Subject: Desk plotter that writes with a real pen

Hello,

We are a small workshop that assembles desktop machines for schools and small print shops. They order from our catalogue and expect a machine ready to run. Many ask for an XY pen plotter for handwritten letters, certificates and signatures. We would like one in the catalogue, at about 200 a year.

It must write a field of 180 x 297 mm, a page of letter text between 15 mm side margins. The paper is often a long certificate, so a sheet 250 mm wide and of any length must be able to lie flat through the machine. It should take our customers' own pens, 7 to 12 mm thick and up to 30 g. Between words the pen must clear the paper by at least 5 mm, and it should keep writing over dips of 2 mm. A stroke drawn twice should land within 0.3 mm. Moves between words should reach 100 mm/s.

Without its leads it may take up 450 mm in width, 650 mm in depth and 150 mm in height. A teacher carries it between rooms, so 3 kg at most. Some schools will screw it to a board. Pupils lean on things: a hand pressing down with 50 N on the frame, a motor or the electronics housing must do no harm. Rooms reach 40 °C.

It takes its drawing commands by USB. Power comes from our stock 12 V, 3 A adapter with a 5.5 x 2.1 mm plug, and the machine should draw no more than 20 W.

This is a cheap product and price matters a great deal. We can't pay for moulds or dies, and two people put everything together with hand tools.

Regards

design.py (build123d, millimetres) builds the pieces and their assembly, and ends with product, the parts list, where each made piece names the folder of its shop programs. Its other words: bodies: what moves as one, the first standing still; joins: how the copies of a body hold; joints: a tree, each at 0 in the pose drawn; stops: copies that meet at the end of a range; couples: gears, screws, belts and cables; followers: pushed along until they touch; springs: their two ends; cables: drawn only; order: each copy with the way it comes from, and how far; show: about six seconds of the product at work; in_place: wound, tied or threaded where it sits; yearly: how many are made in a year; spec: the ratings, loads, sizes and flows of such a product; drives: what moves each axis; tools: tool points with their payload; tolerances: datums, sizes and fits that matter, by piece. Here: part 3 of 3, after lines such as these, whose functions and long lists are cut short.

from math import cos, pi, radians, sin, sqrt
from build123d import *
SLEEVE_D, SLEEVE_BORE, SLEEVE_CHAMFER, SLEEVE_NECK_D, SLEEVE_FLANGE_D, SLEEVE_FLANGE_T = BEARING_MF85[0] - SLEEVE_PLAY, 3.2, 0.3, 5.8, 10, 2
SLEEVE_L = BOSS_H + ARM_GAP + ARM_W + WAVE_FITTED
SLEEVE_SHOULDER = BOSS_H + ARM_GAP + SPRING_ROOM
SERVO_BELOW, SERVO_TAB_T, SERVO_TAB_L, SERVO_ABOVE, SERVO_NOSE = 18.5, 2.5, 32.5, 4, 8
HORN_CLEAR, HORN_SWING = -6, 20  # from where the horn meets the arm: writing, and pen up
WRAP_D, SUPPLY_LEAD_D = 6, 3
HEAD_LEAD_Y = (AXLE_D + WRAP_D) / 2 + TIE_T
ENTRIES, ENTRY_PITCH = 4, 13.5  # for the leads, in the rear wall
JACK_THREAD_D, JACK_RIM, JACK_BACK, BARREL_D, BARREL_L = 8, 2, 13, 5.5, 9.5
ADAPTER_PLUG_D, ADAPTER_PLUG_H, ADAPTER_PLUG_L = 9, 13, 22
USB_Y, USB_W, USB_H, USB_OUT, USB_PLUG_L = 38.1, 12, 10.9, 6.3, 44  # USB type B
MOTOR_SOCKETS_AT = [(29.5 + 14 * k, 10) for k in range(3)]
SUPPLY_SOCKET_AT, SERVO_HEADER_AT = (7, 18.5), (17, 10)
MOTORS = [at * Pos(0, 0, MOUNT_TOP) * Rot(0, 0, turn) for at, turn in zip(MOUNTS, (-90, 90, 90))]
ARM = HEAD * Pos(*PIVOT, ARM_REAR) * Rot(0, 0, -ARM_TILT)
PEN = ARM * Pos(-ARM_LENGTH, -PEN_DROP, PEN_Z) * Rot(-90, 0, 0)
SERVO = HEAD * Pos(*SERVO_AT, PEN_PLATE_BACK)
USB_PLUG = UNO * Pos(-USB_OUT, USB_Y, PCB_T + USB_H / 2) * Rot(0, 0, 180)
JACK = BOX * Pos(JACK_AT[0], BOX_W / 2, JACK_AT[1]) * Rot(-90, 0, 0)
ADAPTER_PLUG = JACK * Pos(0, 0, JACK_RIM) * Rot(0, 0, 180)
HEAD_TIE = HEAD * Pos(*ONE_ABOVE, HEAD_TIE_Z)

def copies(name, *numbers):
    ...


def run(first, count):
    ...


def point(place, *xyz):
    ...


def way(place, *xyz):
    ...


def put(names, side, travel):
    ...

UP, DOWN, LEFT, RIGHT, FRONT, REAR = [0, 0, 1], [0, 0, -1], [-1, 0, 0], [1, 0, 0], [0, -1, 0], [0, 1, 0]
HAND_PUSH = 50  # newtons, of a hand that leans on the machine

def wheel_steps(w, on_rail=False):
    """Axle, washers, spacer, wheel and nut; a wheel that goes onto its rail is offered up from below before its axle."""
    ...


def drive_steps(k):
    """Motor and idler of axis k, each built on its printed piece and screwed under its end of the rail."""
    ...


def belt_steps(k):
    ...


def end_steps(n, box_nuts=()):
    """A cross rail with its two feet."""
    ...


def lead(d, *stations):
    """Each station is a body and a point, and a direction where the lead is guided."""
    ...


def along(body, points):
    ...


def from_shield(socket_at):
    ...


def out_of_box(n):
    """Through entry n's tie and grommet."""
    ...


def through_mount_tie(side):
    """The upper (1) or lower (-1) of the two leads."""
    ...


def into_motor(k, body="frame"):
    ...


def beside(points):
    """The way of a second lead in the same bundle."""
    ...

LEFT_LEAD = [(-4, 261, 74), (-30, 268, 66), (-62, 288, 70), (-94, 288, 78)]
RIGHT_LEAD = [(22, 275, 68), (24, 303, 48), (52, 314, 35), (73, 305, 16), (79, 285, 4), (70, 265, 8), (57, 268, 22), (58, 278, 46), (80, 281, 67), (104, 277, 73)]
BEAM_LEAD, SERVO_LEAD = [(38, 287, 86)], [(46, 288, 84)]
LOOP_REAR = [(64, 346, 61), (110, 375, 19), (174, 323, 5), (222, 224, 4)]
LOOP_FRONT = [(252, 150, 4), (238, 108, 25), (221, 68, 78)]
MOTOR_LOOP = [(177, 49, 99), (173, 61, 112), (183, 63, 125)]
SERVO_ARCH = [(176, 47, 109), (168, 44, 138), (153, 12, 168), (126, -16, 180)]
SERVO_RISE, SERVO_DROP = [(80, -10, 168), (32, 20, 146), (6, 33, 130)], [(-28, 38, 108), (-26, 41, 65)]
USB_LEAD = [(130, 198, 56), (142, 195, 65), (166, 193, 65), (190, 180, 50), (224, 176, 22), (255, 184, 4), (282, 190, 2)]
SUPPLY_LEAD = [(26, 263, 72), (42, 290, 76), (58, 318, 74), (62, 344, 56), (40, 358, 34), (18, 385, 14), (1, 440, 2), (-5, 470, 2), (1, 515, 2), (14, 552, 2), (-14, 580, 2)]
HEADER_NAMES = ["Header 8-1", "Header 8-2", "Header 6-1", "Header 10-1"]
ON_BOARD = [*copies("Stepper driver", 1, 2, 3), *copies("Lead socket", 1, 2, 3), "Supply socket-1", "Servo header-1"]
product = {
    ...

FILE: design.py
    # 12 V rail: a 12 V 3 A adapter, lead 6, the jack in the rear wall, lead 7, socket J1, a 2 A resettable fuse. It feeds the three drivers,
    #   U1, and the Uno's VIN through diode D2, so that USB can't feed it backward; 1.1 A in all.
    # 5 V logic rail: the Uno's regulator, 50 mA, for the drivers' logic. Servo rail: the step-down module U1, 5 V, 1 A.
    # Left Y motor: driver U4, socket J4, lead 1. Right Y motor: U2, J2, lead 2. X motor: U3, J3, lead 3.
    #   Each takes 0.7 A peak a coil, set at its driver's trimmer, through four 24 AWG cores in spiral wrap; drivers bear 2 A, plugs 2 and 3 A.
    # Servo: the Uno's pin D11 and the servo rail, socket J5, lead 4, three cores, 0.7 A at stall. G-code comes by USB, lead 5.
    # Leads 1 to 4 leave the box by a grommet, with a tie behind it. Leads 3 and 4 are wrapped together and tied to the beam's motor mount,
    #   so that no pull reaches a plug; lead 4 is tied again to the head's top axle.
    # It has no brakes, encoders, switches, fan or stop button: pulling the adapter's plug from the jack cuts all drives.
    "cables": [
        lead(WRAP_D, from_shield(MOTOR_SOCKETS_AT[2]), *out_of_box(1), *along("frame", LEFT_LEAD), into_motor(1)),
        lead(WRAP_D, from_shield(MOTOR_SOCKETS_AT[0]), *out_of_box(2), *along("frame", RIGHT_LEAD), into_motor(2)),
        lead(WRAP_D, from_shield(MOTOR_SOCKETS_AT[1]), *out_of_box(3), *along("frame", BEAM_LEAD + LOOP_REAR), *along("gantry", LOOP_FRONT),
             through_mount_tie(-1), *along("gantry", MOTOR_LOOP), into_motor(3, "gantry")),
        lead(WRAP_D, from_shield(SERVO_HEADER_AT), *out_of_box(4), *along("frame", SERVO_LEAD + beside(LOOP_REAR)), *along("gantry", beside(LOOP_FRONT)),
             through_mount_tie(1), *along("gantry", SERVO_ARCH), *along("head", SERVO_RISE), ("head", point(HEAD_TIE, 0, HEAD_LEAD_Y, 0), LEFT),
             *along("head", SERVO_DROP), ("head", point(SERVO, 0, 0, -SERVO_BELOW), FRONT)),
        lead(4, ("frame", point(USB_PLUG, USB_PLUG_L, 0, 0), RIGHT), *along("frame", USB_LEAD)),
        lead(SUPPLY_LEAD_D, ("frame", point(ADAPTER_PLUG, ADAPTER_PLUG_L, 0, ADAPTER_PLUG_H - ADAPTER_PLUG_D / 2), LEFT), *along("frame", SUPPLY_LEAD)),
        lead(2, from_shield(SUPPLY_SOCKET_AT), ("frame", point(JACK, 0, 0, -JACK_BACK), REAR)),
    ],
    "order": [
        {"group": "front end", "steps": end_steps(1)},
        {"group": "rear end", "steps": end_steps(2, copies("Slot nut M4", 19, 20))},
        *({"group": f"side {k}", "steps": [{"put": [f"Side rail-{k}"]}, put(f"Slot nut M4-{20 + k}", FRONT, 100)]} for k in (1, 2)),
        {"put": ["@front end"]},
        put(["@side 1", "@side 2"], REAR, 80), put(copies("Foot screw", 1, 2), UP, 25),
        put("@rear end", REAR, 80), put(copies("Foot screw", 3, 4), UP, 25),
        put(copies("End stop", 1, 2), DOWN, 8), put(copies("Rail screw", 7, 8), DOWN, 12),
        *drive_steps(1), *drive_steps(2),
        {"group": "head", "steps": [
            {"put": ["X carriage-1"]}, put(copies("Plate insert", 1, 2), FRONT, 10), put("Belt guide-3", REAR, 10),
            *wheel_steps(7), *wheel_steps(8), *wheel_steps(9)]},
        {"group": "pen lift", "steps": [
            {"put": ["Pen plate-1"]},
            put("Servo-1", REAR, 15), put(copies("Servo screw", 1, 2), REAR, 25), put("Servo horn-1", FRONT, 15),
            put("Pivot sleeve-1", FRONT, 10), put("Pen spring-1", FRONT, 20),
            {"group": "arm", "steps": [
                {"put": ["Pen arm-1"]}, put("Thumb nut-1", way(ARM, 0, 1, 0), 12),
                *(put([f"Pivot bearing inner-{n}", f"Pivot bearing outer-{n}"], side, 10) for n, side in ((1, REAR), (2, FRONT))),
                {"group": "thumb screw", "steps": [{"put": ["Knob-1"]}, put("Thumb screw-1", FRONT, 25), put("Knob nut-1", REAR, 20)]},
                put("@thumb screw", FRONT, 15)]},
            put("@arm", FRONT, 20), put("Wave washer-1", FRONT, 10), put("Pivot washer-1", FRONT, 10), put("Pivot screw-1", FRONT, 35),
            put("Pivot nut washer-1", REAR, 12), put("Pivot nut-1", REAR, 12)]},
        *({"group": f"carriage {k}", "steps": [
            {"put": [f"Y carriage-{k}"]}, put(f"Belt guide-{k}", outward, 10), *wheel_steps(3 * k - 2), *wheel_steps(3 * k - 1)]} for k, outward in ((1, LEFT), (2, RIGHT))),
        {"group": "gantry", "steps": [
            {"put": ["Beam-1"]}, put("@head", LEFT, 210), put("Slot nut M4-17", LEFT, 45), put("Slot nut M4-18", RIGHT, 45), *drive_steps(3),
            *belt_steps(3), put(["@carriage 1", "@carriage 2"], DOWN, 20)]},
        # The upper wheels find the rails' vees and so set the gauge; the shelves' screws go in then, before the lower axles cover them.
        put("@gantry", UP, 70), put(copies("Rail screw", 5, 6), DOWN, 12),
        *wheel_steps(3, on_rail=True), *wheel_steps(6, on_rail=True), *belt_steps(1), *belt_steps(2),
        put("@pen lift", FRONT, 20), put(copies("Plate screw", 1, 2), FRONT, 15),
        {"group": "box", "steps": [{"put": ["Control box-1"]}, put(copies("Insert", 1, 2, 3), UP, 55)]},
        put("@box", UP, 20), put(copies("Box washer", 1, 2), UP, 55), put(copies("Box screw", 1, 2), UP, 65),
        {"put": ["Controller-1", "USB socket-1"], "path": [[-4.4, 0, 0], [0, 0, 55]]}, put(copies("Board screw", 1, 2, 3), UP, 55),
        {"group": "shield", "steps": [{"put": ["Driver shield-1"]}, put(HEADER_NAMES, DOWN, 10), put(ON_BOARD, UP, 10), put(copies("Heat sink", 1, 2, 3), UP, 10)]},
        put("@shield", UP, 50), put("Supply jack-1", REAR, 15), {"put": ["Jack nut-1"], "path": [[0, -12, 0], [0, 0, 30]]},
        put([*copies("Lead plug", 1, 2, 3), "Supply plug-1", "Servo plug-1"], UP, 35),
        *(put(f"Motor plug-{k}", way(at, 1, 0, 0), 10) for k, at in enumerate(MOTORS, 1)),
        put(copies("Grommet", *run(1, ENTRIES)), UP, 15), {"put": [*copies("Lead tie", *run(1, ENTRIES)), "Mount tie-1", "Head tie-1"], "in_place": "tied"},
        put("Lid-1", UP, 15), put(copies("Lid screw", 1, 2), REAR, 12), put("USB plug-1", RIGHT, 15), put("Adapter plug-1", REAR, 15),
        put("Pen-1", way(PEN, 0, 0, 1), 80),
    ],
    "show": [
        {"move": {"servo": HORN_SWING}, "seconds": 0.2},
        {"move": {"x": -55, "y": 75}, "seconds": 0.9},
        {"move": {"servo": HORN_CLEAR}, "seconds": 0.2},
        *({"move": {"x": -40 + 15 * k, "y": 75 if k % 2 else 50}, "seconds": 0.3} for k in range(4)),
        {"move": {"x": 65}, "seconds": 0.6},
        {"move": {"y": -80}, "seconds": 1.6},
        {"move": {"x": -20}, "seconds": 0.9},
        {"move": {"servo": HORN_SWING}, "seconds": 0.2},
        {"move": {"x": 0, "y": 0}, "seconds": 0.8},
        {"move": {"servo": HORN_CLEAR}, "seconds": 0.2},
    ],
    "tolerances": {"Pivot sleeve": {"features": [{"at": [SLEEVE_D / 2, 0, (SLEEVE_SHOULDER + SLEEVE_L) / 2], "size": "h6"}]}},
    "spec": {
        "grams": 2300,
        "volts": 12, "watts": 20,
        "loads": [{"on": name, "newtons": HAND_PUSH, "way": DOWN} for name in ("Motor mount-1", "Beam-1", "Lid-1")],
    },
}
